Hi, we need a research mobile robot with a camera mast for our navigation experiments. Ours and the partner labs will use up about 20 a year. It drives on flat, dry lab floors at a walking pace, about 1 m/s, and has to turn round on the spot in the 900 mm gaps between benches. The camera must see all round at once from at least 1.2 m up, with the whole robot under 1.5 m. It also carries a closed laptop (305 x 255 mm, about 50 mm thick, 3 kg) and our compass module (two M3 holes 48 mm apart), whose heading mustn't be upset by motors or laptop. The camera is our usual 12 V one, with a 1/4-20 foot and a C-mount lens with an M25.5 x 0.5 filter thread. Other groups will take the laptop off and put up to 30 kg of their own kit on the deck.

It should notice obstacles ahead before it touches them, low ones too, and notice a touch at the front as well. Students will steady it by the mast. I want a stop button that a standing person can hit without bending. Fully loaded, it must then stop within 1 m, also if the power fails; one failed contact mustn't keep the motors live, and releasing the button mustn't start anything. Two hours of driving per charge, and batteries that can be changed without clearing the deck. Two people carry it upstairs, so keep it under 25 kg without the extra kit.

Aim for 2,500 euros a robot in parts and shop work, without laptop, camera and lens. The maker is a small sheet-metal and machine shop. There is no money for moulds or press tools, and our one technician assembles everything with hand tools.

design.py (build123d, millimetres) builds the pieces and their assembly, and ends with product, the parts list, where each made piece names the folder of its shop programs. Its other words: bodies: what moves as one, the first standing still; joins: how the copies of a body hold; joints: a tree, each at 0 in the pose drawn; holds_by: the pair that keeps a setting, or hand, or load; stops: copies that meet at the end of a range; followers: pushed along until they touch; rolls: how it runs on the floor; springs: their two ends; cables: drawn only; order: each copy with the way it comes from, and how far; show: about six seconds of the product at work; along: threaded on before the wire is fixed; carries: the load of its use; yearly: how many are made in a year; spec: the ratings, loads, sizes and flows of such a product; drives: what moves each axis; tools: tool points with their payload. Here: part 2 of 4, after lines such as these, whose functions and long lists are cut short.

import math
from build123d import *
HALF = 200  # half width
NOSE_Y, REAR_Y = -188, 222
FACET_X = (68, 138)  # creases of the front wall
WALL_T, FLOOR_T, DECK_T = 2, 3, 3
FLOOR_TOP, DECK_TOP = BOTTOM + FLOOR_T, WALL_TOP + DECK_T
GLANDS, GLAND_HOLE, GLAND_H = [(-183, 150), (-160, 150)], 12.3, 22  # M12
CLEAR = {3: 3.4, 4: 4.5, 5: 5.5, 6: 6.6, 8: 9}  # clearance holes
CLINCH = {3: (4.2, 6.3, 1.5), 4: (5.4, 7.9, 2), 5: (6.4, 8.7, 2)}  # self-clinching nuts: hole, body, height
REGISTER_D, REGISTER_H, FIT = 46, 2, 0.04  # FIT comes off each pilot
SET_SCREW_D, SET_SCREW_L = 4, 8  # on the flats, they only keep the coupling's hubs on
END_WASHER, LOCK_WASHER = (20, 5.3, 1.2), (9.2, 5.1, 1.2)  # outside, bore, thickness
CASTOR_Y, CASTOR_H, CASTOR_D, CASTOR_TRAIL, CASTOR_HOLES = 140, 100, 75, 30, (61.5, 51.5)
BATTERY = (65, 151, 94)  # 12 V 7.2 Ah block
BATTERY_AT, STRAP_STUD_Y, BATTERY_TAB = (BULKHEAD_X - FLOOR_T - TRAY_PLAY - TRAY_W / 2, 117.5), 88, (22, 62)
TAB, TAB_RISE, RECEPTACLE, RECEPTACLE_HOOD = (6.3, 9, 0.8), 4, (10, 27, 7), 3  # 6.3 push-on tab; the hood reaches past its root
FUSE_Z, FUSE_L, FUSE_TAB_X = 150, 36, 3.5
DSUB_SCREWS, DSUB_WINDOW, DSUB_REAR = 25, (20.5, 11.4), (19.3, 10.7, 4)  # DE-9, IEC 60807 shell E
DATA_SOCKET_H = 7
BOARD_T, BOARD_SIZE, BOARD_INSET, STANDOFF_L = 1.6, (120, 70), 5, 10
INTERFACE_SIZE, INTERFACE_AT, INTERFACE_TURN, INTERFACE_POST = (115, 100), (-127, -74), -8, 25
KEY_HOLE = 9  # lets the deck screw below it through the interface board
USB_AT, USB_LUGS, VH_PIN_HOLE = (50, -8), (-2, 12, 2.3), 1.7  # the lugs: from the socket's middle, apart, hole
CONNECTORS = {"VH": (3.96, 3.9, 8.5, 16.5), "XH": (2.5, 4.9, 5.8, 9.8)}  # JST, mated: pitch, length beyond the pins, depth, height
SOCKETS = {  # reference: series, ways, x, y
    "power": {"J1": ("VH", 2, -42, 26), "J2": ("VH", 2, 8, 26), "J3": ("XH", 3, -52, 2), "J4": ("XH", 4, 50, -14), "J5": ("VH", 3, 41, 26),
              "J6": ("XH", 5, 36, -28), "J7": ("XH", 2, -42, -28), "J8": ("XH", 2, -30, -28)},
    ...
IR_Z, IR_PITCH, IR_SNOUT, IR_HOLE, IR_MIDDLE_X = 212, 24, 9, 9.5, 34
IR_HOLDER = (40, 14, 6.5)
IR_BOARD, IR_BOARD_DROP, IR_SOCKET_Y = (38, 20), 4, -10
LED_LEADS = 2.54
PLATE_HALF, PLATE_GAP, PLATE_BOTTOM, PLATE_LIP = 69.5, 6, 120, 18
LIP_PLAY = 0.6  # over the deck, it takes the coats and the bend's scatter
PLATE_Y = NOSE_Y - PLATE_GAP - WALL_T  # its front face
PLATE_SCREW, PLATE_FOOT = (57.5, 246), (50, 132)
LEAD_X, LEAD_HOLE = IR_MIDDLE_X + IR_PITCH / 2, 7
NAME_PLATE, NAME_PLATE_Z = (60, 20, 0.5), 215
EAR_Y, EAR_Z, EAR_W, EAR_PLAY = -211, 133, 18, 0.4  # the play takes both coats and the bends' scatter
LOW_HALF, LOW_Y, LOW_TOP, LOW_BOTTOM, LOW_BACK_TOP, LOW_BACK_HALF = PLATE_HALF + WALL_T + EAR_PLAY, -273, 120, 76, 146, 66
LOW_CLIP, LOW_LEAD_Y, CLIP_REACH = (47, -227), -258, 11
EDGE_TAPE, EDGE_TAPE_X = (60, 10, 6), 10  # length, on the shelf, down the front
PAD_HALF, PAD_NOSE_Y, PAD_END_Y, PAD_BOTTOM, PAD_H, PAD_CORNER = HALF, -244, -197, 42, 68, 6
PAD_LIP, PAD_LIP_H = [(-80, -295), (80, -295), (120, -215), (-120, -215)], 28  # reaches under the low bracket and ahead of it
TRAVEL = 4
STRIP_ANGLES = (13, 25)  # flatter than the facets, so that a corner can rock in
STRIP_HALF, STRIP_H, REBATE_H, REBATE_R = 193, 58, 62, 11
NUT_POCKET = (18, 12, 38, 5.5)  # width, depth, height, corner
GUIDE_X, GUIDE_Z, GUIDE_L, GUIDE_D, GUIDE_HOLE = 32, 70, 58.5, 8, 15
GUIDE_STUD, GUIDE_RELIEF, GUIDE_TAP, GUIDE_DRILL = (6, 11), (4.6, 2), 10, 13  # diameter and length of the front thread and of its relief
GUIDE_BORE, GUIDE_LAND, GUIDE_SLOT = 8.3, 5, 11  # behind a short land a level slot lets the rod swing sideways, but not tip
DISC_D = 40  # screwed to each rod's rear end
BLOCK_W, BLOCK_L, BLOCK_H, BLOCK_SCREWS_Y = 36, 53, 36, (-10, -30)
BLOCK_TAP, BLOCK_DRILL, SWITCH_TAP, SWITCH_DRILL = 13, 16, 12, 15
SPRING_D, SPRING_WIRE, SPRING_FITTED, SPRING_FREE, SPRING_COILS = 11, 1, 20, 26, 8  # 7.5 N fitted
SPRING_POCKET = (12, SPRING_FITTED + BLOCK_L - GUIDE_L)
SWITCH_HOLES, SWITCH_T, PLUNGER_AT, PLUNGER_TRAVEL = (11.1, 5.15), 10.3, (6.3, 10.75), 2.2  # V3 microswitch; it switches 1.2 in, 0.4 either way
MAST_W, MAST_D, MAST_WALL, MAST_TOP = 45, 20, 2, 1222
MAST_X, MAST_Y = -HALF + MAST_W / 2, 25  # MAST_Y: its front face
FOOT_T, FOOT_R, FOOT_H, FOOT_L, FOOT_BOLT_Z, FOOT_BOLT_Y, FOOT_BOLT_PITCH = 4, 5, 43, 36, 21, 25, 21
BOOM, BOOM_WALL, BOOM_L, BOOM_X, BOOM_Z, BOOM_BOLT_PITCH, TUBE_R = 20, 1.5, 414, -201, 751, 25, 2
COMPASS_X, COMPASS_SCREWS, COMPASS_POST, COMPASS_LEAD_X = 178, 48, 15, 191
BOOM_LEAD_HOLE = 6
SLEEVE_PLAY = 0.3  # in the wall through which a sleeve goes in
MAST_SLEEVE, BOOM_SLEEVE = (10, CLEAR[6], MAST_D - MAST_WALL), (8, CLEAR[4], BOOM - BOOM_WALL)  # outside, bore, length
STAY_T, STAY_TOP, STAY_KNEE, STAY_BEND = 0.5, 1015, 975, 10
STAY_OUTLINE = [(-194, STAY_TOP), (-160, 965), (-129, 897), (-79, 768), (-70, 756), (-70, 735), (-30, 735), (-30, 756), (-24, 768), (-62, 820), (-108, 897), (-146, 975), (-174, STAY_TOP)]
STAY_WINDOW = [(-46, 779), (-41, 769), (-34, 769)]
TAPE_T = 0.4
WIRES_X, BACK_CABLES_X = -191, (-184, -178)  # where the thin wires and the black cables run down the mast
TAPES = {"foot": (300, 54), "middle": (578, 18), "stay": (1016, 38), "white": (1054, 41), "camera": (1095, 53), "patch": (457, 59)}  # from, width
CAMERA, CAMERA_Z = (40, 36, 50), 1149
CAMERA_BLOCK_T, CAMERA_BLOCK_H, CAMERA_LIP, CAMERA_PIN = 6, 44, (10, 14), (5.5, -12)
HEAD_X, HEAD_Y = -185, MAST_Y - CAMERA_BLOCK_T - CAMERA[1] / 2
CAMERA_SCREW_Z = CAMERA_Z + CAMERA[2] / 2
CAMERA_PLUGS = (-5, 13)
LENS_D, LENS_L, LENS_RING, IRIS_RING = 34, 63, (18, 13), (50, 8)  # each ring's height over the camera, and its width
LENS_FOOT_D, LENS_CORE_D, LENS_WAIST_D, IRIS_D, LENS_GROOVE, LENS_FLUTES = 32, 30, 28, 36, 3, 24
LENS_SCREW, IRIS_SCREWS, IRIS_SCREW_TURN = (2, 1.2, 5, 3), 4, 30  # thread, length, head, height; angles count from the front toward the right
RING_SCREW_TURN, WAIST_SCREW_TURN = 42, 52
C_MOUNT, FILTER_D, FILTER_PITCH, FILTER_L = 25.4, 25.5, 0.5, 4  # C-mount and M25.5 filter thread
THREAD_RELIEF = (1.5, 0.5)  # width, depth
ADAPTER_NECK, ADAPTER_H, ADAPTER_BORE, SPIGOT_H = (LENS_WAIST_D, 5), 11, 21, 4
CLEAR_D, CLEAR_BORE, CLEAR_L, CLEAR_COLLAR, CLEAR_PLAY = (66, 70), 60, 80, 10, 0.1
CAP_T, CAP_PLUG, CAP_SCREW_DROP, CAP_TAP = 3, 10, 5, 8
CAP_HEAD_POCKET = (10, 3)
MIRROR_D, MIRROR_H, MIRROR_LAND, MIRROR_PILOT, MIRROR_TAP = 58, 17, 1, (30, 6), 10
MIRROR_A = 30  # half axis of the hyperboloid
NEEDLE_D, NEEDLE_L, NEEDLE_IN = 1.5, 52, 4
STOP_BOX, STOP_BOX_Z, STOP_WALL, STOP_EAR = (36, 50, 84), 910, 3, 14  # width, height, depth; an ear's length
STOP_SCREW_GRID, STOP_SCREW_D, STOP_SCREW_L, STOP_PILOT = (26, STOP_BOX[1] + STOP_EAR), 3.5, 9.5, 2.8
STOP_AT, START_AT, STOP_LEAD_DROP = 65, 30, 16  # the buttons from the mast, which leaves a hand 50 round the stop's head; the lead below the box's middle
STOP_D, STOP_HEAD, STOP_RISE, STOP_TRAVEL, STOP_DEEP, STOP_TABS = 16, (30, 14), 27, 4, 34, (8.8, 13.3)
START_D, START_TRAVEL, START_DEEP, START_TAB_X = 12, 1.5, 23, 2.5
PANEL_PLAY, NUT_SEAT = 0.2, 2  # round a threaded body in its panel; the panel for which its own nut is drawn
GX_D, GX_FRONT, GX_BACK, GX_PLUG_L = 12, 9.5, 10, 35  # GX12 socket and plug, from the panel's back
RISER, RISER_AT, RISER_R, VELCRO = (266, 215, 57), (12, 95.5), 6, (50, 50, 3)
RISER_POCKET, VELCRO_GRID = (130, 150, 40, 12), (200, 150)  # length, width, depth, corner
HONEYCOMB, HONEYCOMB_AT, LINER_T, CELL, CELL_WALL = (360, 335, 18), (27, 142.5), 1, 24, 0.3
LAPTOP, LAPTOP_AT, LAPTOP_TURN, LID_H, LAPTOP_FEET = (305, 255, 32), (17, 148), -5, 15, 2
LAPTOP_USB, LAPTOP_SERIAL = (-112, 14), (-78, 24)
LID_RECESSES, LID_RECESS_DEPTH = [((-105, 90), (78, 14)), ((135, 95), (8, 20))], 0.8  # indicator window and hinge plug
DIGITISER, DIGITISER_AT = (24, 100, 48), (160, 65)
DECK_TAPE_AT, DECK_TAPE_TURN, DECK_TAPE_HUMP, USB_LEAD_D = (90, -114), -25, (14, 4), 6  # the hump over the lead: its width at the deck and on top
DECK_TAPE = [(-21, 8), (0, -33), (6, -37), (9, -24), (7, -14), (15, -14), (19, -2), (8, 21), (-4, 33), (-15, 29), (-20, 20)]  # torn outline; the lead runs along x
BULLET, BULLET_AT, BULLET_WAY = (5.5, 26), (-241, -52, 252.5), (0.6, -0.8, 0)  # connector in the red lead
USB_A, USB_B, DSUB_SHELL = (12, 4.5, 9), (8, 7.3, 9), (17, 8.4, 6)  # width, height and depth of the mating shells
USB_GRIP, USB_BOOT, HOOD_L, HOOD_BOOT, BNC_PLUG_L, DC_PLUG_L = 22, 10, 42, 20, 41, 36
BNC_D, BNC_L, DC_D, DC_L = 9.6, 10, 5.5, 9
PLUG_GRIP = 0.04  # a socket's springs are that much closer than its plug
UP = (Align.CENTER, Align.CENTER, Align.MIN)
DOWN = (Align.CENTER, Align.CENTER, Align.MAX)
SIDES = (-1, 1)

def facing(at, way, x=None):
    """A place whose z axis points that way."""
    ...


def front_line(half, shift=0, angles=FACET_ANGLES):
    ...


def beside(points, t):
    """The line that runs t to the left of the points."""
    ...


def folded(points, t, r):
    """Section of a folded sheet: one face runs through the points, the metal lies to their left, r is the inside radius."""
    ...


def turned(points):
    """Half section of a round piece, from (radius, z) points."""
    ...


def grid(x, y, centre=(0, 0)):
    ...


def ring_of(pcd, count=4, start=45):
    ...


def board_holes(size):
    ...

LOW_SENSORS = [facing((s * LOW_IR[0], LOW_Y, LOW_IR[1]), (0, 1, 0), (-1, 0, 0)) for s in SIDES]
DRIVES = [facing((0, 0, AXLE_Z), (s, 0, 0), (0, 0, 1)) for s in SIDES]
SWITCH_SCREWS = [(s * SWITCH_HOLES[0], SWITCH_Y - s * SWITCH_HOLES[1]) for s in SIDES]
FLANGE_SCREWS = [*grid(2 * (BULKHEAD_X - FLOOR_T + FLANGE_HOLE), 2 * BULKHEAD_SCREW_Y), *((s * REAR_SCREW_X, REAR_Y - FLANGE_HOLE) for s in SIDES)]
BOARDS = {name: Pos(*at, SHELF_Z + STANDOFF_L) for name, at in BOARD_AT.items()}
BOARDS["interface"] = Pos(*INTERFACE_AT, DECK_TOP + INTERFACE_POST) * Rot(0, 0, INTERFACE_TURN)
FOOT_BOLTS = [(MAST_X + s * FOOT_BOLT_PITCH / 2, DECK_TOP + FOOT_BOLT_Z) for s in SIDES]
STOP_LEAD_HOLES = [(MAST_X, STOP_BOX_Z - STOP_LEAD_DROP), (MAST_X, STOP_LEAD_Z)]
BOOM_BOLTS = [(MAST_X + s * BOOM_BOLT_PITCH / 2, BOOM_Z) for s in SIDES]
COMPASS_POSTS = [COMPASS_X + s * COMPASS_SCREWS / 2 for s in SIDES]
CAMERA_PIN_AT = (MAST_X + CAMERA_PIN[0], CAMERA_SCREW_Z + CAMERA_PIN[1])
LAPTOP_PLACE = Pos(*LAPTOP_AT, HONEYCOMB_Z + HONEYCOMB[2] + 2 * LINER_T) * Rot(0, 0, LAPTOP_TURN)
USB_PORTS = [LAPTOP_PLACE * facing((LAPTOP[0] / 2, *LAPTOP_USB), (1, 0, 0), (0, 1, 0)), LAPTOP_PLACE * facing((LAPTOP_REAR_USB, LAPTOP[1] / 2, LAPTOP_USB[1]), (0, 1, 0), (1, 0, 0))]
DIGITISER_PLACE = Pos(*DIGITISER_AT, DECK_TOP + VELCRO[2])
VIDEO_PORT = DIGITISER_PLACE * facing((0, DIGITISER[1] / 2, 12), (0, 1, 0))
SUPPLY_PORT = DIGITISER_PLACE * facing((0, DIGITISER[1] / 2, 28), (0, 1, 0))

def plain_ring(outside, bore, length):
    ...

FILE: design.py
# ================================================================ castor
def make_castor_plate():
    with BuildPart() as plate:
        Box(77, 67, 2.5, align=DOWN)
        fillet(plate.edges().filter_by(Axis.Z), 6)
        with GridLocations(*CASTOR_HOLES, 2, 2):
            Hole(4.1)
        revolve(turned([(0, -2.5), (18, -2.5), (23, -6.5), (5, -6.5), (5, -14.2), (7.4, -14.2), (4.8, -16.6), (0, -16.6)]), Axis.Z)  # upper race and king pin
    return plate.part


def make_castor_fork():
    top, axle, between, t = -11.5, CASTOR_D / 2 - CASTOR_H, 32, 2.5
    with BuildPart() as fork:
        extrude(Plane.YZ * folded([(-between / 2, -CASTOR_H), (-between / 2, top - t), (between / 2, top - t), (between / 2, -CASTOR_H)], t, 3.75), CASTOR_D, both=True)
        with BuildSketch(Plane.XZ):
            Polygon((-25, top), (-25, top - 9), (-CASTOR_TRAIL - 10, axle), (-CASTOR_TRAIL + 7, axle - 7.5), (25, top - 9), (25, top), align=None)
            with Locations((-CASTOR_TRAIL, axle)):
                Circle(10.4)
        extrude(amount=CASTOR_D, both=True, mode=Mode.INTERSECT)
        with Locations((0, 0, top)):
            Cone(25, 23, 4.5, align=UP)  # lower race
            Hole(5.1, 10)
        with Locations(facing((-CASTOR_TRAIL, 0, axle), (0, 1, 0))):
            Cylinder(4, between + 2 * t)
        for s in SIDES:
            with BuildSketch(Plane(facing((-CASTOR_TRAIL, s * (between / 2 + t), axle), (0, s, 0)))):
                RegularPolygon(6.4, 6, major_radius=False)
            extrude(amount=5.2)
    return fork.part


def make_castor_wheel():
    half = [(4.1, 15.8), (9.2, 15.8), (9.2, 5), (24.75, 5), (24.75, 11.75), (28.5, 11.75), (28.5, 12.5), (CASTOR_D / 2, 12.5)]
    with BuildPart() as wheel:
        with BuildSketch(Plane.XY.shift_origin((-CASTOR_TRAIL, 0, 0)).offset(CASTOR_D / 2 - CASTOR_H)) as section:
            Polygon(*half, *[(r, -y) for r, y in half[::-1]], align=None)
            fillet(section.vertices().group_by(Axis.X)[-1], 4)
        revolve(axis=Axis((-CASTOR_TRAIL, 0, CASTOR_D / 2 - CASTOR_H), (0, 1, 0)))
    return wheel.part


# ================================================================ bumper
def strip_face():
    """The strip's front face."""
    return beside(front_line(PAD_HALF + 10, -TRAVEL, STRIP_ANGLES), -WALL_T)


def make_bumper_strip():
    """Its middle meets the front wall at the end of the travel"""
    with BuildPart() as strip:
        extrude(folded(front_line(STRIP_HALF, -TRAVEL, STRIP_ANGLES)[::-1], WALL_T, REBATE_R - WALL_T), STRIP_H, dir=(0, 0, 1))
        with Locations(*[facing((s * GUIDE_X, NOSE_Y - TRAVEL, GUIDE_Z - PAD_BOTTOM - 2), (0, 1, 0)) for s in SIDES]):
            Hole(CLEAR[6] / 2, 2 * WALL_T)
    return strip.part


def pad_outline():
    back = front_line(PAD_HALF, -TRAVEL)  # a soft lip covers the wider gap behind the strip's ends
    with BuildSketch() as outline:
        with BuildLine():
            Polyline((-PAD_HALF, PAD_END_Y), *back, (PAD_HALF, PAD_END_Y))
            ThreePointArc((PAD_HALF, PAD_END_Y), (0, PAD_NOSE_Y), (-PAD_HALF, PAD_END_Y))
        make_face()
        fillet(outline.vertices().group_by(Axis.Y)[0], PAD_CORNER)
        fillet(outline.vertices().filter_by(lambda v: round(abs(v.X)) in FACET_X), REBATE_R)
    return outline.sketch


def rebate_outline():
    line = strip_face()
    with BuildSketch() as outline:
        Polygon(*line, (line[-1][0], NOSE_Y / 2), (line[0][0], NOSE_Y / 2), align=None)
        fillet(outline.vertices().filter_by(lambda v: abs(v.X) < PAD_HALF), REBATE_R)
    return outline.sketch


def make_bumper_pad():
    wide, deep, high, corner = NUT_POCKET
    with BuildPart() as pad:
        extrude(pad_outline(), PAD_H, dir=(0, 0, 1))
        with BuildSketch() as lip:
            Polygon(*PAD_LIP, align=None)
            fillet(lip.vertices().group_by(Axis.Y)[0], PAD_CORNER)
        extrude(amount=PAD_LIP_H, dir=(0, 0, 1))  # meets walls and table legs before the low bracket does
        extrude(rebate_outline(), REBATE_H, dir=(0, 0, 1), mode=Mode.SUBTRACT)  # hides the strip
        with BuildSketch():
            with Locations(*[(s * GUIDE_X, NOSE_Y - TRAVEL - WALL_T) for s in SIDES]):
                RectangleRounded(wide, 2 * deep, corner)
        extrude(amount=high, mode=Mode.SUBTRACT)
    return pad.part


def make_guide_block():
    """Guides a rod, seats its spring and carries its switch"""
    axis = GUIDE_Z - FLOOR_TOP
    with BuildPart() as block:
        Box(BLOCK_W, BLOCK_L, BLOCK_H, align=(Align.CENTER, Align.MAX, Align.MIN))
        with Locations(facing((0, -BLOCK_L, axis), (0, -1, 0))):
            CounterBoreHole(GUIDE_BORE / 2, SPRING_POCKET[0] / 2, SPRING_POCKET[1], BLOCK_L + 1)
        with BuildSketch(Plane.XZ):
            with Locations((0, axis)):
                SlotOverall(GUIDE_SLOT, GUIDE_BORE)
        extrude(amount=BLOCK_L - SPRING_POCKET[1] - GUIDE_LAND, mode=Mode.SUBTRACT)
        with Locations(*[facing((0, y, 0), (0, 0, -1)) for y in BLOCK_SCREWS_Y]):
            Hole(2.5, BLOCK_TAP)
            Hole(2.1, BLOCK_DRILL)
        with Locations(*[(x, y, BLOCK_H) for x, y in SWITCH_SCREWS]):
            Hole(1.5, SWITCH_TAP)
            Hole(1.25, SWITCH_DRILL)
    return block.part


def make_bumper_spring():
    return plain_ring(SPRING_D, SPRING_D - 2 * SPRING_WIRE, SPRING_FITTED)


def guide_profile():
    stud, length = GUIDE_STUD[0] / 2, GUIDE_STUD[1]
    return [(stud - 0.7, -length), (stud, 0.7 - length), (stud, 0), (GUIDE_D / 2 - 0.3, 0), (GUIDE_D / 2, 0.3)]


def make_guide_rod():
    """Its stud takes the bumper's strip, and its tapped end the switch disc"""
    with BuildPart() as rod:
        revolve(turned([(0, -GUIDE_STUD[1]), *guide_profile(), (GUIDE_D / 2, GUIDE_L), (0, GUIDE_L)]), Axis.Z)
        with BuildSketch():
            Circle(GUIDE_D / 2)
            Circle(GUIDE_RELIEF[0] / 2, mode=Mode.SUBTRACT)
        extrude(amount=-GUIDE_RELIEF[1], mode=Mode.SUBTRACT)
        with Locations((0, 0, GUIDE_L)):
            Hole(2, GUIDE_TAP)
            Hole(1.65, GUIDE_DRILL)
    return rod.part


def make_switch_disc():
    """Stops the bumper on the guide block, and holds the switch shut there"""
    return plain_ring(DISC_D, CLEAR[4], WALL_T)


def make_microswitch():
    mid = SWITCH_T / 2
    with BuildPart() as body:
        Box(27.8, 15.9, SWITCH_T, align=UP)
        fillet(body.edges().filter_by(Axis.Z), 1)
        with Locations(*[(s * SWITCH_HOLES[0], -s * SWITCH_HOLES[1]) for s in SIDES]):
            Hole(1.55, 2 * SWITCH_T)
        with Locations(facing((PLUNGER_AT[0], 7.95, mid), (0, 1, 0))):
            Hole(1.7, 6)
        with Locations((-9, -11.45, mid)):
            Box(0.5, 9, 4.8)  # common
        with Locations((17.4, 4.5, mid), (17.4, -1.5, mid)):
            Box(9, 0.5, 4.8)  # normally closed, normally open
    return body.part


def make_switch_plunger():
    with BuildPart() as plunger:
        with Locations(facing((*PLUNGER_AT, SWITCH_T / 2), (0, 1, 0))):
            Cylinder(1.6, 6, align=DOWN)
        fillet(plunger.edges().group_by(Axis.Y)[-1], 1)
    return plunger.part


# ================================================================ infrared sensors, front plate and low bracket
def make_sensor_holder():
    """Its snouts are the black bezels in the wall; it lies behind the wall from z = 0."""
    with BuildPart() as holder:
        with BuildSketch():
            RectangleRounded(*IR_HOLDER[:2], 3)
        extrude(amount=IR_HOLDER[2])
        with GridLocations(IR_PITCH, 0, 2, 1):
            Cylinder(IR_SNOUT / 2, WALL_T + 1, align=DOWN)
        chamfer(holder.edges().group_by(Axis.Z)[0], 0.5)
        with Locations((0, 0, IR_HOLDER[2])):
            Hole(CLEAR[3] / 2)
            with GridLocations(IR_PITCH, 0, 2, 1):
                CounterBoreHole(2.7, 3.2, 1.4)
    return holder.part


def make_infrared_lamp():
    """5 mm package of the emitter and of the phototransistor."""
    with BuildPart() as lamp:
        Cylinder(2.5, 8.6, align=UP)
        fillet(lamp.edges().group_by(Axis.Z)[-1], 2.4)
        Cylinder(2.9, 1, align=UP)
        with GridLocations(LED_LEADS, 0, 2, 1):
            Cylinder(0.3, 3, align=DOWN)
    return lamp.part


def make_infrared_board():
    with BuildPart() as board:
        with BuildSketch():
            with Locations((0, -IR_BOARD_DROP)):
                Rectangle(*IR_BOARD)
            Circle(1.6, mode=Mode.SUBTRACT)
            with GridLocations(IR_PITCH, 0, 2, 1), GridLocations(LED_LEADS, 0, 2, 1):
                Circle(0.45, mode=Mode.SUBTRACT)
        extrude(amount=BOARD_T)
    return board.part


def make_front_plate():
    """Reaches over the deck's edge in front of the middle facet; its two ears carry the low bracket."""
    top = DECK_TOP + LIP_PLAY + WALL_T
    with BuildPart() as plate:
        extrude(Plane.YZ * folded([(PLATE_Y + PLATE_LIP, top), (PLATE_Y, top), (PLATE_Y, PLATE_BOTTOM)], WALL_T, WALL_T), PLATE_HALF, both=True)
        ear, back = PLATE_HALF + 2 * WALL_T, PLATE_Y + WALL_T
        tip = EAR_Y - EAR_W / 2
        extrude(Plane.XY.offset(EAR_Z) * folded([(ear, tip), (ear, back), (-ear, back), (-ear, tip)], WALL_T, WALL_T), EAR_W / 2, both=True)
        with Locations(facing((0, EAR_Y, EAR_Z), (1, 0, 0))):
            Hole(CLINCH[4][0] / 2, HALF)
        with BuildSketch(Plane.XZ.offset(-PLATE_Y)):
            with Locations(*[(s * PLATE_SCREW[0], PLATE_SCREW[1]) for s in SIDES]):
                Circle(CLEAR[3] / 2)
            with Locations(*[(s * LEAD_X, IR_Z) for s in SIDES]):
                Circle(LEAD_HOLE / 2)
        extrude(amount=-WALL_T, mode=Mode.SUBTRACT)
    return plate.part


def make_name_plate():
    with BuildPart() as plate:
        with BuildSketch():
            RectangleRounded(*NAME_PLATE[:2], 1)
        extrude(amount=NAME_PLATE[2])
    return plate.part


def make_low_bracket():
    """Brings the two middle sensors down over the bumper's lip."""
    shelf = LOW_TOP - WALL_T
    with BuildPart() as bracket:
        extrude(Plane.YZ * folded([(LOW_Y + WALL_T, LOW_BOTTOM), (LOW_Y + WALL_T, shelf), (PLATE_Y, shelf), (PLATE_Y, LOW_BACK_TOP)], WALL_T, WALL_T), LOW_HALF, both=True)
        with Locations(*[(s * (LOW_BACK_HALF + 10), PLATE_Y, EAR_Z) for s in SIDES]):
            Box(20, 4 * WALL_T, 60, mode=Mode.SUBTRACT)  # the back flange fits between the plate's ears
        ear, top = LOW_HALF + 2 * WALL_T, EAR_Z + EAR_W / 2
        extrude(Plane.XZ.offset(-EAR_Y) * folded([(-ear, top), (-ear, shelf), (ear, shelf), (ear, top)], WALL_T, WALL_T), EAR_W / 2, both=True)
        with Locations(facing((0, EAR_Y, EAR_Z), (1, 0, 0))):
            Hole(CLEAR[4] / 2, HALF)
        with Locations(*LOW_SENSORS):
            Hole(CLEAR[3] / 2, 2 * WALL_T)
            with GridLocations(IR_PITCH, 0, 2, 1):
                Hole(IR_HOLE / 2, 2 * WALL_T)
        with BuildSketch(Plane.XY.offset(shelf)):
            with Locations(*[(s * LOW_CLIP[0], LOW_CLIP[1]) for s in SIDES]):
                Circle(CLINCH[4][0] / 2)
            with Locations((0, LOW_LEAD_Y)):
                Circle(LEAD_HOLE / 2)
        extrude(amount=WALL_T, mode=Mode.SUBTRACT)
    return bracket.part


def make_edge_tape():
    """Folded over the low bracket's front edge."""
    length, back, down = EDGE_TAPE
    with BuildPart() as tape:
        extrude(Plane.YZ * folded([(0, -down), (0, 0), (back, 0)], TAPE_T, 2 * WALL_T), length, dir=(1, 0, 0))
    return tape.part


def make_p_clip():
    with BuildPart() as clip:
        with BuildSketch(Plane.XZ):
            with Locations((0, 3.7)):
                Circle(3.7)
            Rectangle(CLIP_REACH + 5, 2.4, align=Align.MIN)
            with Locations((0, 3.7)):
                Circle(2.5, mode=Mode.SUBTRACT)
        extrude(amount=5, both=True)
        with Locations((CLIP_REACH, 0)):
            Hole(2.2, 5)
    return clip.part


# ================================================================ mast and boom
def box_section(w, h, wall):
    with BuildSketch() as section:
        RectangleRounded(w, h, TUBE_R)
        if TUBE_R > wall:
            RectangleRounded(w - 2 * wall, h - 2 * wall, TUBE_R - wall, mode=Mode.SUBTRACT)
        else:
            Rectangle(w - 2 * wall, h - 2 * wall, mode=Mode.SUBTRACT)
    return section.sketch


def mast_holes():
    """Diameter, x and z from the middle of the mast's lower end, and depth from its back."""
    camera, rear_wall = (HEAD_X, CAMERA_SCREW_Z), 2 * MAST_WALL
    holes = [(CLEAR[5], [*FOOT_BOLTS, CAMERA_PIN_AT], MAST_D), (CLEAR[4], BOOM_BOLTS, MAST_D), (CLEAR[6], [camera], MAST_D), (MAST_SLEEVE[0] + SLEEVE_PLAY, [CAMERA_PIN_AT, camera], rear_wall),
             (LEAD_HOLE, STOP_LEAD_HOLES, rear_wall), (STOP_PILOT, grid(*STOP_SCREW_GRID, (MAST_X, STOP_BOX_Z)), rear_wall)]
    return [(d, x - MAST_X, z - DECK_TOP, depth) for d, points, depth in holes for x, z in points]


def make_mast():
    with BuildPart() as mast:
        extrude(box_section(MAST_W, MAST_D, MAST_WALL), MAST_TOP - DECK_TOP)
        for d, x, z, depth in mast_holes():
            with Locations(facing((x, MAST_D / 2, z), (0, 1, 0))):
                Hole(d / 2, depth)
    return mast.part


def make_mast_foot():
    with BuildPart() as foot:
        extrude(Plane.YZ * folded([(-FOOT_L, 0), (0, 0), (0, FOOT_H)], FOOT_T, FOOT_R), MAST_W / 2, both=True)
        for s in SIDES:
            with Locations((s * FOOT_BOLT_PITCH / 2, -FOOT_BOLT_Y, 0), facing((s * FOOT_BOLT_PITCH / 2, 0, FOOT_BOLT_Z), (0, 1, 0))):
                Hole(CLEAR[5] / 2, 2 * FOOT_T)
    return foot.part


def make_boom():
    with BuildPart() as boom:
        extrude(Plane.YZ * box_section(BOOM, BOOM, BOOM_WALL), BOOM_L)
        with Locations(*[facing((x - BOOM_X, 0, 0), (0, 1, 0)) for x, _ in BOOM_BOLTS]):
            Hole(CLEAR[4] / 2, BOOM)
            Cylinder((BOOM_SLEEVE[0] + SLEEVE_PLAY) / 2, BOOM, align=DOWN, mode=Mode.SUBTRACT)
        with Locations(*[(x - BOOM_X, 0, 0) for x in COMPASS_POSTS]):
            Hole(CLEAR[3] / 2, BOOM)
            Cylinder((BOOM_SLEEVE[0] + SLEEVE_PLAY) / 2, BOOM, align=DOWN, mode=Mode.SUBTRACT)
        with Locations((COMPASS_LEAD_X - BOOM_X, 0, BOOM / 2)):
            Hole(BOOM_LEAD_HOLE / 2, 2 * BOOM_WALL)  # the compass wires run inside
    return boom.part


def make_clamp_plate():
    """Behind the mast, it leads the boom bolts' pull into the side walls"""
    with BuildPart() as plate:
        with BuildSketch():
            RectangleRounded(MAST_W, BOOM, 2)
            with GridLocations(BOOM_BOLT_PITCH, 0, 2, 1):
                Circle(CLEAR[4] / 2, mode=Mode.SUBTRACT)
        extrude(amount=FLOOR_T)
    return plate.part


def make_mast_sleeve():
    """Goes in through the rear wall with its screw, which so clamps the front wall alone"""
    return plain_ring(*MAST_SLEEVE)


def make_boom_sleeve():
    """Goes in through one wall with its bolt, which so clamps the far wall alone"""
    return plain_ring(*BOOM_SLEEVE)


def make_stay():
    """White film, stuck on the mast and turned under the boom."""
    front, under = MAST_Y - BOOM, BOOM_Z - BOOM / 2
    line = [(MAST_Y - 3, under), (front, under), (front, BOOM_Z + BOOM / 2 + 1), (MAST_Y, STAY_KNEE - 5), (MAST_Y, STAY_TOP)]
    with BuildPart() as stay:
        extrude(Plane.YZ * folded(line, STAY_T, (TUBE_R, STAY_BEND, STAY_BEND)), HALF, both=True)
        with BuildSketch(Plane.XZ):
            Polygon(*STAY_OUTLINE, align=None)
            Polygon(*STAY_WINDOW, align=None, mode=Mode.SUBTRACT)
        extrude(amount=2 * MAST_Y, both=True, mode=Mode.INTERSECT)
    return stay.part


def make_tape(width, over_cables=False):
    """A turn of tape round the mast; the middle one also takes in the cables."""
    flat = MAST_W / 2 - TUBE_R
    with BuildSketch() as inside:
        RectangleRounded(MAST_W, MAST_D, TUBE_R)
        if over_cables:
            for s, x, half, high in ((-1, WIRES_X - MAST_X, 2.5, 2.4), (1, sum(BACK_CABLES_X) / 2 - MAST_X, 6, 5.8)):
                Polygon(*((u, s * (MAST_D / 2 + v)) for u, v in ((-flat, 0), (flat, 0), (x + half, high), (x - half, high))[::s]), align=None)
    with BuildPart() as tape:
        with BuildSketch():
            add(inside.sketch)
            offset(amount=TAPE_T)
            add(inside.sketch, mode=Mode.SUBTRACT)
        extrude(amount=width)
    return tape.part


def make_tape_patch():
    x = WIRES_X - MAST_X
    with BuildPart() as patch:
        extrude(folded([(12, 0), (x + 8, 0), (x + 2.5, -2.4), (x - 2.5, -2.4), (x - 5, 0), (x - 7, 0)], TAPE_T, 0.5), TAPES["patch"][1], dir=(0, 0, 1))
    return patch.part


def make_compass():
    with BuildPart() as compass:
        Box(COMPASS_SCREWS + 8, 26, BOARD_T, align=UP)
        with GridLocations(COMPASS_SCREWS, 0, 2, 1):
            Hole(1.6, 5)
        with Locations((-6, 3, BOARD_T), (8, -5, BOARD_T)):
            Box(10, 7, 2.5, align=UP)  # field sensors and their chip
        with Locations((COMPASS_LEAD_X - COMPASS_X, 0, 0)):
            Box(4.5, 10, 9, align=DOWN)  # keyed plug
    return compass.part


# ================================================================ camera and panoramic head
def make_camera_block():
    """Between mast and camera; the lip keeps the camera upright."""
    with BuildPart() as block:
        with BuildSketch():
            x, t = MAST_W / 2, CAMERA_BLOCK_T
            Polygon((-x, 0), (-x, -t), (x - CAMERA_LIP[0], -t), (x - CAMERA_LIP[0], -t - CAMERA_LIP[1]), (x, -t - CAMERA_LIP[1]), (x, 0), align=None)
        extrude(amount=CAMERA_BLOCK_H / 2, both=True)
        for d, x, z in ((CLEAR[6], HEAD_X - MAST_X, 0), (5, *CAMERA_PIN)):
            with Locations(facing((x, 0, z), (0, 1, 0))):
                Hole(d / 2, 2 * CAMERA_BLOCK_T)
    return block.part

def make_camera():
    with BuildPart() as camera:
        Box(*CAMERA, align=UP)
        fillet(camera.edges().filter_by(Axis.Z), 2)
        chamfer(camera.edges().group_by(Axis.Z)[0] + camera.edges().group_by(Axis.Z)[-1], 0.8)
        with Locations((0, 0, CAMERA[2])):
            Hole(C_MOUNT / 2, 6)
        with Locations(facing((0, CAMERA[1] / 2, CAMERA[2] / 2), (0, 1, 0))):
            Hole(6.35 / 2, 8)  # 1/4-20 foot
        with Locations(facing((-2, -CAMERA[1] / 2, 18), (0, -1, 0))):
            Hole(1, 1.5)  # trimmer
        with Locations((CAMERA_PLUGS[0], 0, 0)):
            Cylinder(BNC_D / 2, BNC_L, align=DOWN)
        with Locations((CAMERA_PLUGS[1], 0, 0)):
            Hole((DC_D - PLUG_GRIP) / 2, DC_L + 0.5)
    return camera.part


def lens_screws():
    """Places of the bright screws from the lens's foot: on the lower ring, on the upper ring, and on the waist."""
    def place(d, z, turn):
        return Rot(0, 0, turn) * facing((0, -d / 2, z), (0, -1, 0))

    upper = [place(IRIS_D, IRIS_RING[0] + IRIS_RING[1] / 2, IRIS_SCREW_TURN + 360 * k / IRIS_SCREWS) for k in range(IRIS_SCREWS)]
    return [place(LENS_D + 1, LENS_RING[0] + LENS_RING[1] / 2, RING_SCREW_TURN), *upper, place(LENS_WAIST_D, LENS_L - 2, WAIST_SCREW_TURN)]


def make_lens():
    """Foot, seat of the lower ring, fluted barrel, groove, seat of the upper ring, and the waist with the filter thread."""
    low, grip, groove, high = LENS_RING[0], sum(LENS_RING), IRIS_RING[0] - LENS_GROOVE, sum(IRIS_RING)
    steps = [(C_MOUNT, -4, 0), (LENS_FOOT_D, 0, low), (LENS_CORE_D, low, grip), (LENS_D, grip, groove), (LENS_CORE_D, groove, high), (LENS_WAIST_D, high, LENS_L)]
    glass = [(FILTER_D / 2, LENS_L), (FILTER_D / 2, LENS_L - FILTER_L - 1), (11, LENS_L - FILTER_L - 1), (10, LENS_L - 8), (0, LENS_L - 7)]
    with BuildPart() as lens:
        revolve(turned([(0, -4), *((d / 2, z) for d, *ends in steps for z in ends), *glass]), Axis.Z)
        with Locations((0, 0, grip + LENS_GROOVE)), PolarLocations(LENS_D / 2, LENS_FLUTES):
            Box(1, 1, groove - grip, rotation=(0, 0, 45), align=UP, mode=Mode.SUBTRACT)
        with Locations(lens_screws()[-1]):
            Hole(LENS_SCREW[0] / 2, LENS_SCREW[1])
    return lens.part


def make_lens_ring():
    r, wide = LENS_D / 2, LENS_RING[1]
    with BuildPart() as ring:
        Cylinder(r + 0.5, wide, align=UP)
        chamfer(ring.edges().filter_by(GeomType.CIRCLE), 0.6)
        with Locations(facing((0, -r, wide / 2), (0, -1, 0))):
            Cylinder(3, 6, align=UP)  # locking screw
        with Locations(Pos(0, 0, -LENS_RING[0]) * lens_screws()[0]):
            Hole(LENS_SCREW[0] / 2, LENS_SCREW[1])
        Hole(LENS_CORE_D / 2, 2 * wide)
    return ring.part


def make_iris_ring():
    with BuildPart() as ring:
        Cylinder(IRIS_D / 2, IRIS_RING[1], align=UP)
        chamfer(ring.edges().filter_by(GeomType.CIRCLE), 0.6)
        with Locations(*[Pos(0, 0, -IRIS_RING[0]) * place for place in lens_screws()[1:-1]]):
            Hole(LENS_SCREW[0] / 2, LENS_SCREW[1])
        Hole(LENS_CORE_D / 2, 2 * IRIS_RING[1])
    return ring.part


def adapter_profile():
    neck, spigot = ADAPTER_NECK[0] / 2, (CLEAR_BORE - CLEAR_PLAY) / 2
    thread = [(FILTER_D / 2 - 0.4, -FILTER_L), (FILTER_D / 2, -FILTER_L + 0.4), (FILTER_D / 2, 0)]
    body = [(neck, 0), (neck, ADAPTER_NECK[1]), (CLEAR_D[0] / 2, ADAPTER_H - 3), (CLEAR_D[0] / 2, ADAPTER_H)]
    return thread + body, [(spigot, ADAPTER_H), (spigot, ADAPTER_H + SPIGOT_H - 0.5), (spigot - 0.5, ADAPTER_H + SPIGOT_H)], [(spigot - 4, ADAPTER_H + SPIGOT_H), (ADAPTER_BORE / 2, ADAPTER_NECK[1]), (ADAPTER_BORE / 2, -FILTER_L)]


def make_lens_adapter():
    """Screws into the lens's filter thread and carries the clear tube."""
    with BuildPart() as adapter:
        revolve(turned(sum(adapter_profile(), [])), Axis.Z)
        with BuildSketch():
            Circle(FILTER_D)
            Circle(FILTER_D / 2 - THREAD_RELIEF[1], mode=Mode.SUBTRACT)
        extrude(amount=-THREAD_RELIEF[0], mode=Mode.SUBTRACT)
    return adapter.part


def clear_profile():
    return [(CLEAR_D[0] / 2, 0), (CLEAR_D[1] / 2, CLEAR_L - CLEAR_COLLAR), (CLEAR_D[1] / 2, CLEAR_L)]


def make_clear_tube():
    with BuildPart() as tube:
        revolve(turned(clear_profile() + [(CLEAR_BORE / 2, CLEAR_L), (CLEAR_BORE / 2, 0)]), Axis.Z)
        with Locations(*[facing((0, 0, CLEAR_L - CAP_SCREW_DROP), way) for way in ((1, 0, 0), (0, 1, 0))]):
            Hole(CLEAR[3] / 2, CLEAR_D[1])
    return tube.part


def cap_profile():
    plug = (CLEAR_BORE - CLEAR_PLAY) / 2
    return [(plug - 0.6, -CAP_PLUG), (plug, 0.6 - CAP_PLUG), (plug, 0), (CLEAR_D[1] / 2, 0), (CLEAR_D[1] / 2, CAP_T - 1), (CLEAR_D[1] / 2 - 1, CAP_T)]


def make_mirror_cap():
    with BuildPart() as cap:
        revolve(turned([(0, -CAP_PLUG), *cap_profile(), (0, CAP_T)]), Axis.Z)
        with Locations((0, 0, CAP_T)):
            CounterBoreHole(CLEAR[5] / 2, CAP_HEAD_POCKET[0] / 2, CAP_HEAD_POCKET[1])
        with Locations((0, 0, -CAP_PLUG)):
            Cylinder(MIRROR_PILOT[0] / 2, MIRROR_PILOT[1] + 0.5, align=UP, mode=Mode.SUBTRACT)  # centres the mirror
        for x, y in ring_of(CLEAR_BORE - CLEAR_PLAY, 4, 0):
            with Locations(facing((x, y, -CAP_SCREW_DROP), (x, y, 0))):
                Hole(1.5, CAP_TAP)
                Hole(1.25, CAP_TAP + 2)
    return cap.part


def mirror_curve(count=12):
    """Points of the hyperboloid, from the needle's hole to the rim; the tip lies at z = -MIRROR_H."""
    rise = MIRROR_H - MIRROR_LAND
    b = MIRROR_D / 2 / math.sqrt((1 + rise / MIRROR_A) ** 2 - 1)
    return [(r, MIRROR_A * (math.hypot(1, r / b) - 1) - MIRROR_H) for r in (MIRROR_D / 2 * k / count for k in range(count + 1))]


def make_mirror():
    curve, pilot = mirror_curve(), (MIRROR_PILOT[0] - FIT) / 2
    with BuildPart() as mirror_:
        with BuildSketch(Plane.XZ):
            with BuildLine():
                Spline(*curve)
                Polyline(curve[-1], (MIRROR_D / 2, 0), (pilot, 0), (pilot, MIRROR_PILOT[1] - 0.4), (pilot - 0.4, MIRROR_PILOT[1]), (0, MIRROR_PILOT[1]), curve[0])
            make_face()
        revolve(axis=Axis.Z)
        with Locations((0, 0, MIRROR_PILOT[1])):
            Hole(2.5, MIRROR_TAP)
            Hole(2.1, MIRROR_TAP + 3)
        with Locations((0, 0, -MIRROR_H)):
            Hole(NEEDLE_D / 2 + 0.05, NEEDLE_IN)
    return mirror_.part


def make_needle():
    """On the axis, it stops reflections inside the clear tube."""
    with BuildPart() as needle:
        Cylinder(NEEDLE_D / 2, NEEDLE_L, align=UP)
    return needle.part


# ================================================================ laptop and what carries it
def make_riser():
    with BuildPart() as riser:
        with BuildSketch():
            RectangleRounded(*RISER[:2], RISER_R)
        extrude(amount=RISER[2])
        with BuildSketch():
            RectangleRounded(*RISER_POCKET[:2], RISER_POCKET[3])
        extrude(amount=RISER_POCKET[2], mode=Mode.SUBTRACT)
    return riser.part


def make_tray_liner():
    with BuildPart() as liner:
        Box(*HONEYCOMB[:2], LINER_T, align=UP)
    return liner.part


def make_honeycomb():
    """Paper core of the tray; its cut cells lie open at the edges."""
    step = CELL * math.sqrt(3) / 2
    cell = RegularPolygon((CELL - CELL_WALL) / 2, 6, major_radius=False, rotation=30)
    walls = Rectangle(*HONEYCOMB[:2]) - [Pos(CELL * (i + j % 2 / 2) + CELL / 4, step * j) * cell for i in range(-8, 8) for j in range(-8, 9)]
    with BuildPart() as core:
        extrude(walls, HONEYCOMB[2], dir=(0, 0, 1), clean=False)
    return core.part


def make_laptop_base():
    w, d, h = LAPTOP
    with BuildPart() as base:
        with BuildSketch(Plane.XY.offset(LAPTOP_FEET)):
            RectangleRounded(w, d, 6)
        extrude(amount=h)
        fillet(base.edges().group_by(Axis.Z)[0], 3)
        with GridLocations(w - 40, d - 40, 2, 2):
            Cylinder(7, LAPTOP_FEET, align=UP)
        with BuildSketch(Plane.XZ.offset(d / 2)):  # card slots, infrared window, audio jacks and vents
            for x, z, across, high in ((-98, 19, 68, 4), (-98, 13, 68, 4), (-140, 19, 7, 10), (88, 23, 17, 9), (-82, 32, 62, 4), (-24, 32, 22, 4)):
                with Locations((x, z)):
                    Rectangle(across, high)
            with Locations((22, 11), (43, 13), (63, 13), (131, 24)):
                Circle(3.5)
        extrude(amount=-4, mode=Mode.SUBTRACT)
        with Locations(*[LAPTOP_PLACE.inverse() * port for port in USB_PORTS]):
            Box(USB_A[0], USB_A[1] - PLUG_GRIP, USB_A[2] + 0.5, align=DOWN, mode=Mode.SUBTRACT)
        with BuildSketch(Plane.YZ.offset(w / 2)):
            with Locations(LAPTOP_SERIAL):
                RectangleRounded(DSUB_SHELL[0], DSUB_SHELL[1] - PLUG_GRIP, 2)
        extrude(amount=-DSUB_SHELL[2] - 0.5, mode=Mode.SUBTRACT)
    return base.part


def make_laptop_lid():
    w, d, _ = LAPTOP
    with BuildPart() as lid:
        with BuildSketch():
            RectangleRounded(w - 6, d - 6, 4)
        extrude(amount=1)
        with BuildSketch(Plane.XY.offset(1)):
            RectangleRounded(w, d, 6)
        extrude(amount=LID_H - 1)
        chamfer(lid.edges().group_by(Axis.Z)[-1], 4)
        with BuildSketch(Plane.XY.offset(LID_H)):
            for place, size in LID_RECESSES:
                with Locations(place):
                    RectangleRounded(*size, 2)
        extrude(amount=-LID_RECESS_DEPTH, mode=Mode.SUBTRACT)
    return lid.part


def make_laptop_lamp():
    with BuildPart() as lamp:
        Cylinder(3.5, 5, align=UP)
        fillet(lamp.edges().group_by(Axis.Z)[-1], 1)
    return lamp.part


def make_digitiser():
    with BuildPart() as box:
        Box(*DIGITISER, align=UP)
        fillet(box.edges().filter_by(Axis.Y), 5)
        with Locations(DIGITISER_PLACE.inverse() * VIDEO_PORT):
            Cylinder(BNC_D / 2, BNC_L, align=UP)
        with Locations(DIGITISER_PLACE.inverse() * SUPPLY_PORT):
            Hole((DC_D - PLUG_GRIP) / 2, DC_L + 0.5)
    return box.part


def make_fastening_pad(w, d):
    with BuildPart() as pad:
        Box(w, d, VELCRO[2], align=UP)
    return pad.part


def make_deck_tape():
    """A torn tab of white tape that holds the USB lead down."""
    foot, top, high, reach = DECK_TAPE_HUMP[0] / 2, DECK_TAPE_HUMP[1] / 2, USB_LEAD_D + 0.1, max(abs(y) for _, y in DECK_TAPE) + 1
    with BuildPart() as tape:
        extrude(Plane.YZ * folded([(-reach, 0), (-foot, 0), (-top, high), (top, high), (foot, 0), (reach, 0)], TAPE_T, 2), reach, both=True)
        with BuildSketch():
            Polygon(*DECK_TAPE, align=None)
        extrude(amount=2 * high, both=True, mode=Mode.INTERSECT)
    return tape.part


# ================================================================ boards, plugs and controls
def bare_board(name, size, *more_holes):
    pins = [(x + CONNECTORS[series][0] * (k - (ways - 1) / 2), y) for series, ways, x, y in SOCKETS[name].values() if series == "VH" for k in range(ways)]
    with BuildPart() as board:
        Box(*size, BOARD_T, align=UP)
        for d, points in ((3.2, board_holes(size)), (VH_PIN_HOLE, pins), *more_holes):
            if points:
                with Locations(*points):
                    Hole(d / 2, 2 * BOARD_T)
    return board.part


def make_power_board():
    return bare_board("power", BOARD_SIZE)


def make_driver_board():
    return bare_board("driver", BOARD_SIZE)


def make_sensor_board():
    return bare_board("sensor", BOARD_SIZE)


def make_controller_board():
    return bare_board("controller", BOARD_SIZE)


def make_interface_board():
    lugs = [(USB_AT[0] + USB_LUGS[0], USB_AT[1] + s * USB_LUGS[1] / 2) for s in SIDES]
    screw = (BOARDS["interface"].inverse() * Pos(FLANGE_SCREWS[0])).position
    return bare_board("interface", INTERFACE_SIZE, (USB_LUGS[2], lugs), (KEY_HOLE, [(round(screw.X), round(screw.Y))]))


def make_connector(series, ways):
    """A soldered header and its lead's keyed plug, which pulls out, drawn as one"""
    pitch, beyond, deep, high = CONNECTORS[series]
    long = pitch * (ways - 1) + beyond
    with BuildPart() as connector:
        Box(long, deep, 0.65 * high, align=UP)
        Box(long - 1, deep - 1.4, high, align=UP)
        with Locations((0, deep / 2 - 0.7, 0.3 * high)):
            Box(pitch, 1.4, 0.6 * high, align=UP)  # key and latch
    return connector.part


def make_sensor_connector():
    with BuildPart() as connector:
        Box(9.9, 7.6, 4.8, align=UP)
        with Locations((0, -2, 0.3)):
            Box(8.8, 7.6, 4.2, align=UP)
    return connector.part


def make_usb_socket():
    with BuildPart() as socket:
        Box(16, 12, 11, align=UP)
        with Locations(facing((8, 0, 5.5), (1, 0, 0), (0, 1, 0))):
            Box(USB_B[0], USB_B[1] - PLUG_GRIP, USB_B[2] + 0.5, align=DOWN, mode=Mode.SUBTRACT)
    return socket.part


def moulded_plug(shell, grip, boot):
    """Its shell enters the socket below z = 0; grip is width, height and length."""
    with BuildPart() as plug:
        Box(*shell, align=DOWN)
        with BuildSketch():
            RectangleRounded(*grip[:2], 2)
        extrude(amount=grip[2])
        with Locations((0, 0, grip[2])):
            Cone(4, 3.3, boot, align=UP)
    return plug.part


def make_usb_a_plug():
    return moulded_plug(USB_A, (16, 9, USB_GRIP), USB_BOOT)


def make_usb_b_plug():
    return moulded_plug(USB_B, (12, 11, USB_GRIP), USB_BOOT)


def make_serial_plug():
    with BuildPart() as plug:
        with BuildSketch():
            RectangleRounded(*DSUB_SHELL[:2], 2)
        extrude(amount=-DSUB_SHELL[2])
        with BuildSketch(Plane.XZ):
            Polygon((-16, 0), (16, 0), (16, 22), (8, HOOD_L), (-8, HOOD_L), (-16, 22), align=None)
        extrude(amount=7.5, both=True)
        with GridLocations(DSUB_SCREWS, 0, 2, 1):
            Cylinder(3, HOOD_L, align=UP)  # locking screws, without their threaded tips
        with Locations((0, 0, HOOD_L)):
            Cone(6, 4, HOOD_BOOT, align=UP)
    return plug.part


def make_data_socket():
    """DE-9 socket; its flange lies on the rear wall's outer face."""
    with BuildPart() as socket:
        Box(31, 12.5, 1, align=UP)
        with BuildSketch():
            RectangleRounded(DSUB_SHELL[0] + 1.2, DSUB_SHELL[1] + 1.2, 2.5)
        extrude(amount=DATA_SOCKET_H)
        with BuildSketch():
            RectangleRounded(*DSUB_REAR[:2], 2.5)
        extrude(amount=-DSUB_REAR[2])
        Box(13, 5, 9, align=DOWN)  # the nine solder cups, as one block
        with BuildSketch(Plane.XY.offset(DATA_SOCKET_H)):
            RectangleRounded(DSUB_SHELL[0], DSUB_SHELL[1] - PLUG_GRIP, 2)
        extrude(amount=-DSUB_SHELL[2] - 0.2, mode=Mode.SUBTRACT)
        with GridLocations(DSUB_SCREWS, 0, 2, 1):
            Hole(1.6, 2)
    return socket.part


def make_bnc_plug():
    with BuildPart() as plug:
        bore = (BNC_D - PLUG_GRIP) / 2
        revolve(turned([(bore, 1), (6, 1), (6, 9), (7.2, 9), (7.2, 17), (5, 18), (5, 28), (4, 29), (3.5, BNC_PLUG_L), (0, BNC_PLUG_L), (0, BNC_L), (bore, BNC_L)]), Axis.Z)
    return plug.part


def make_dc_plug():
    with BuildPart() as plug:
        revolve(turned([(0, -DC_L), (DC_D / 2, -DC_L), (DC_D / 2, 0), (5, 0), (5, 22), (3.5, 24), (2.8, DC_PLUG_L), (0, DC_PLUG_L)]), Axis.Z)
    return plug.part


def make_battery():
    with BuildPart() as battery:
        Box(*BATTERY, align=UP)
        fillet(battery.edges(), 2)
        with Locations(*[(s * BATTERY_TAB[0], BATTERY_TAB[1], BATTERY[2] + TAB_RISE) for s in SIDES]):
            Box(*TAB, align=(Align.CENTER, Align.MAX, Align.MAX))
            Box(TAB[0], TAB[2], TAB_RISE, align=(Align.CENTER, Align.MAX, Align.MAX))
    return battery.part


def make_receptacle():
    """Pushed on a battery's tab from the front; its hood covers the tab to the root."""
    with BuildPart() as receptacle:
        with Locations((0, RECEPTACLE_HOOD, 0)):
            Box(*RECEPTACLE, align=(Align.CENTER, Align.MAX, Align.CENTER))
            fillet(receptacle.edges().filter_by(Axis.Y), 1)
            Box(TAB[0] + 0.4, RECEPTACLE_HOOD + 2 * TAB[2], TAB_RISE, align=(Align.CENTER, Align.MAX, Align.MAX), mode=Mode.SUBTRACT)
        Box(TAB[0] + 0.2, TAB[1] + 0.5, TAB[2] - PLUG_GRIP, align=(Align.CENTER, Align.MAX, Align.MAX), mode=Mode.SUBTRACT)
    return receptacle.part


def make_stop_box():
    """Open toward the mast. The buttons stand on its top, so that a push goes down into the wheels and doesn't tip the robot"""
    w, h, deep = STOP_BOX
    with BuildPart() as box:
        with BuildSketch():
            RectangleRounded(w, h, 2 * STOP_WALL)
        extrude(amount=deep)
        fillet(box.edges().group_by(Axis.Z)[-1], STOP_WALL / 2)
        with BuildSketch():
            RectangleRounded(w, h + 2 * STOP_EAR, STOP_WALL)
        extrude(amount=STOP_WALL)
        with BuildSketch():
            RectangleRounded(w - 2 * STOP_WALL, h - 2 * STOP_WALL, STOP_WALL)
        extrude(amount=deep - STOP_WALL, mode=Mode.SUBTRACT)
        for d, z in ((STOP_D, STOP_AT), (START_D, START_AT)):
            with Locations(facing((0, h / 2, z), (0, 1, 0))):
                Hole(d / 2 + PANEL_PLAY, STOP_WALL)
        with GridLocations(*STOP_SCREW_GRID, 2, 2):
            Hole((STOP_SCREW_D + 0.5) / 2, STOP_WALL)
    return box.part


def make_stop_body():
    with BuildPart() as body:
        revolve(turned([(0, -9.5), (STOP_D / 2, -9.5), (STOP_D / 2, 0), (10, 0), (10, 4), (9, 5), (6.7, 5), (6.7, 0), (0, 0)]), Axis.Z)
    return body.part


def make_stop_head():
    with BuildPart() as head:
        with Locations((0, 0, STOP_RISE)):
            Cylinder(STOP_HEAD[0] / 2, STOP_HEAD[1], align=DOWN)
            fillet(head.edges().group_by(Axis.Z)[-1], STOP_HEAD[1] / 2)
            Cylinder(6.55, STOP_RISE - STOP_TRAVEL - 0.2, align=DOWN)
    return head.part


def make_stop_nut():
    with BuildPart() as nut:
        with BuildSketch(Plane.XY.offset(-NUT_SEAT)):
            Circle(10)
            with PolarLocations(10, 12):
                Circle(1, mode=Mode.SUBTRACT)
            Circle(STOP_D / 2, mode=Mode.SUBTRACT)
        extrude(amount=-4)
    return nut.part


def make_panel_nut(d, high):
    """On the side of the panel that high points to."""
    with BuildPart() as nut:
        with BuildSketch(Plane.XY.offset(math.copysign(NUT_SEAT, high))):
            RegularPolygon(7, 6, major_radius=False)
            Circle(d / 2 + 0.04, mode=Mode.SUBTRACT)
        extrude(amount=high)
    return nut.part


def make_stop_contacts():
    with BuildPart() as contacts:
        with Locations((0, 0, -9.5)):
            Box(20, 20, 6, align=DOWN)
            fillet(contacts.edges().filter_by(Axis.Z), 2)
            with GridLocations(STOP_TABS[0], 0, 2, 1):
                Box(8.5, 17.8, 18.5, align=DOWN)
        with Locations((0, 0, -STOP_DEEP)), GridLocations(*STOP_TABS, 2, 2):
            Box(2.8, 0.5, 6, align=UP)
    return contacts.part


def make_start_body():
    with BuildPart() as body:
        revolve(turned([(0, -18), (5, -18), (5, -12), (START_D / 2, -12), (START_D / 2, 0), (7, 0), (7, 0.7), (6.2, 1.5), (4.6, 1.5), (4.6, -2.6), (0, -2.6)]), Axis.Z)
        with Locations(*[(s * START_TAB_X, 0, -START_DEEP) for s in SIDES]):
            Box(0.5, 2.2, 5, align=UP)
    return body.part


def make_start_button():
    with BuildPart() as button:
        with Locations((0, 0, -1)):
            Cylinder(4.5, 2.8, align=UP)
        fillet(button.edges().group_by(Axis.Z)[-1], 0.25)
    return button.part


def make_stop_socket():
    """Shell, insert and pins are drawn as one"""
    with BuildPart() as socket:
        revolve(turned([(0, -GX_BACK), (3.2, -GX_BACK), (3.2, -6.5), (GX_D / 2, -6.5), (GX_D / 2, -2), (7.5, -2), (7.5, 0), (GX_D / 2, 0), (GX_D / 2, GX_FRONT), (4.8, GX_FRONT), (4.8, 0.8), (0, 0.8)]), Axis.Z)
    return socket.part


def make_stop_plug():
    """Body, screwed ring and cable clamp are drawn as one"""
    ring = GX_FRONT - 4
    with BuildPart() as plug:
        revolve(turned([(0, 1), (4.65, 1), (4.65, GX_FRONT), (GX_D / 2, GX_FRONT), (GX_D / 2, ring), (7.5, ring), (7.5, 13), (6.5, 13), (6.5, 24), (4.5, 27), (4.5, GX_PLUG_L), (0, GX_PLUG_L)]), Axis.Z)
    return plug.part


def make_bullet_connector():
    """Both halves in their clear sleeve, drawn as one"""
    with BuildPart() as connector:
        Cylinder(BULLET[0] / 2, BULLET[1])
        chamfer(connector.edges().filter_by(GeomType.CIRCLE), 0.8)
        Hole(1.5)
    return connector.part


def make_main_switch():
    with BuildPart() as switch:
        Box(29, 17.5, 20, align=DOWN)
        Cylinder(6, 12, align=UP)
        with Locations((-9.5, 0, -20), (0, 0, -20)):
            Box(0.8, 6.3, 8, align=DOWN)
        with Locations((0, 0, 12)):
            Hole(4.37, 9)
    return switch.part


def make_switch_lever():
    with BuildPart() as lever:
        with Locations(Pos(0, 0, 7.8) * Rot(0, -13, 0)):
            Sphere(4.32)
            Cone(2, 3, 19, align=UP)
            with Locations((0, 0, 19)):
                Sphere(3.05)
    return lever.part


def make_fuse_holder():
    """On the rear wall, drawn as one with its screw cap and its 5 x 20 fuse"""
    with BuildPart() as holder:
        revolve(turned([(0, 6 - FUSE_L), (5.25, 6 - FUSE_L), (5.25, -12), (6, -12), (6, 0), (7.5, 0), (7.5, 2), (6.5, 2), (6.5, 11), (5.5, 12), (0, 12)]), Axis.Z)
        with Locations(*[(s * FUSE_TAB_X, 0, -FUSE_L) for s in SIDES]):
            Box(0.5, 4.8, 6, align=UP)
    return holder.part


def make_charge_socket():
    with BuildPart() as socket:
        revolve(turned([(0, -13), (3.25, -13), (3.25, -8), (4, -8), (4, 0), (5, 0), (5, 2), (2.9, 2), (2.9, -7), (1, -7), (1, 1), (0, 1)]), Axis.Z)
    return socket.part


def make_grommet(hole, bore, outside, flange, panel):
    with BuildPart() as grommet:
        with Locations((0, 0, flange / 2), (0, 0, -panel - flange / 2)):
            Cylinder(outside / 2, flange)
        fillet(grommet.edges().filter_by(GeomType.CIRCLE), 0.4 * flange)
        Cylinder(hole / 2, panel, align=DOWN)
        Hole(bore / 2)
    return grommet.part


def make_gland():
    with BuildPart() as gland:
        revolve(turned([(3.25, -8), (6, -8), (6, 5.5), (8.35, 5.5), (8.35, 16), (6, GLAND_H), (3.25, GLAND_H)]), Axis.Z)
        with BuildSketch():
            RegularPolygon(7.5, 6, major_radius=False)
            Circle(3.25, mode=Mode.SUBTRACT)
        extrude(amount=3.5)
    return gland.part


# ================================================================ standard parts
CAP_HEADS = {3: (5.5, 3, 2.5), 4: (7, 4, 3), 5: (8.5, 5, 4), 6: (10, 6, 5), 6.35: (9.5, 6.35, 4.8)}  # head, height, key
BUTTON_HEADS = {3: (5.7, 1.65, 2), 4: (7.6, 2.2, 2.5), 5: (9.5, 2.75, 3), 8: (14, 4.4, 5)}
LOCK_NUTS = {3: (5.5, 2.4, 4), 4: (7, 3.2, 5), 5: (8, 4.7, 6.2), 6: (10, 5.2, 7), 8: (13, 6.8, 9.2)}  # flats, hexagon's height, height


def make_screw(d, length, button=False):
    head, high, key = (BUTTON_HEADS if button else CAP_HEADS)[d]
    with BuildPart() as screw:
        if button:
            with BuildSketch(Plane.XZ):
                with BuildLine():
                    Polyline((0.22 * head, high), (0, high), (0, 0), (head / 2, 0), (head / 2, 0.2 * high))
                    RadiusArc((head / 2, 0.2 * high), (0.22 * head, high), -0.55 * head)
                make_face()
            revolve(axis=Axis.Z)
        else:
            Cylinder(head / 2, high, align=UP)
            chamfer(screw.edges().group_by(Axis.Z)[-1], 0.05 * head)
        Cylinder(d / 2, length, align=DOWN)
        chamfer(screw.edges().group_by(Axis.Z)[0], 0.1 * d)
        with BuildSketch(Plane.XY.offset(high)):
            RegularPolygon(key / 2, 6, major_radius=False)
        extrude(amount=-0.55 * high, mode=Mode.SUBTRACT)
    return screw.part


def make_set_screw():
    with BuildPart() as screw:
        Cylinder(SET_SCREW_D / 2, SET_SCREW_L, align=DOWN)
        chamfer(screw.edges().group_by(Axis.Z)[0], 0.45)
        with BuildSketch():
            RegularPolygon(SET_SCREW_D / 4, 6, major_radius=False)
        extrude(amount=-2.3, mode=Mode.SUBTRACT)
    return screw.part


def make_tapping_screw():
    with BuildPart() as screw:
        revolve(turned([(0, -STOP_SCREW_L), (0.35, -STOP_SCREW_L), (STOP_SCREW_D / 2, 2.8 - STOP_SCREW_L), (STOP_SCREW_D / 2, 0), (3.3, 0), (3.3, 1.7), (2.25, 2.9), (0, 2.9)]), Axis.Z)
        with Locations((0, 0, 2.9)), PolarLocations(0, 2, angular_range=180):
            Box(3.6, 0.8, 1.6, align=DOWN, mode=Mode.SUBTRACT)
    return screw.part


def make_stud(d, length):
    with BuildPart() as stud:
        Cylinder(d / 2, length, align=UP)
        chamfer(stud.edges().group_by(Axis.Z)[-1], 0.12 * d)
    return stud.part


def make_lock_washer():
    """DIN 127 B, pressed flat."""
    outside, bore, thick = LOCK_WASHER
    with BuildPart() as washer:
        Cylinder(outside / 2, thick, align=UP)
        Hole(bore / 2)
        with Locations(Location((outside / 2, 0, thick / 2), (30, 0, 0))):
            Box(outside / 2, 0.4, outside, mode=Mode.SUBTRACT)
    return washer.part


def make_thumb_screw(d, length, head, high):
    with BuildPart() as screw:
        Cylinder(head / 2, high, align=UP)
        chamfer(screw.edges().filter_by(GeomType.CIRCLE), 0.5)
        with PolarLocations(head / 2, 16):
            Box(0.6, 0.6, high, rotation=(0, 0, 45), align=UP, mode=Mode.SUBTRACT)
        Cylinder(d / 2, length, align=DOWN)
    return screw.part


def make_nut(d, flats, hexagon, high=0):
    with BuildPart() as nut:
        with BuildSketch():
            RegularPolygon(flats / 2, 6, major_radius=False)
        extrude(amount=hexagon)
        if high:
            Cylinder(0.47 * flats, high, align=UP)  # nylon insert
        Hole(d / 2)
    return nut.part


def make_clinch_nut(d):
    shank, body, high = CLINCH[d]
    with BuildPart() as nut:
        Cylinder(body / 2, high, align=UP)
        Cylinder(shank / 2, 0.9, align=DOWN)
        Hole(d / 2)
    return nut.part


def make_hexagon_post(flats, length, stud, tapped):
    with BuildPart() as post:
        with BuildSketch():
            RegularPolygon(flats / 2, 6, major_radius=False)
        extrude(amount=length)
        Cylinder(1.5, stud, align=DOWN)
        with Locations((0, 0, length)):
            Hole(1.5, tapped)
    return post.part


def make_rubber_foot():
    with BuildPart() as foot:
        Cone(5, 6, PLATE_GAP, align=DOWN)
    return foot.part


# ================================================================ assembly
FLIP = Rot(180, 0, 0)
TO_FRONT, TO_REAR = (0, -1, 0), (0, 1, 0)


def along(x, *offsets):
    """Places on both drives, x from the centre line."""
    return [drive * Pos(*at, x) for drive in DRIVES for at in offsets or [(0, 0)]]


def level(points, z, flip=False):
    return [Pos(x, y, z) * Rot(180 * flip, 0, 0) for x, y in points]


def across(points, y, way):
    return [facing((x, y, z), way) for x, z in points]
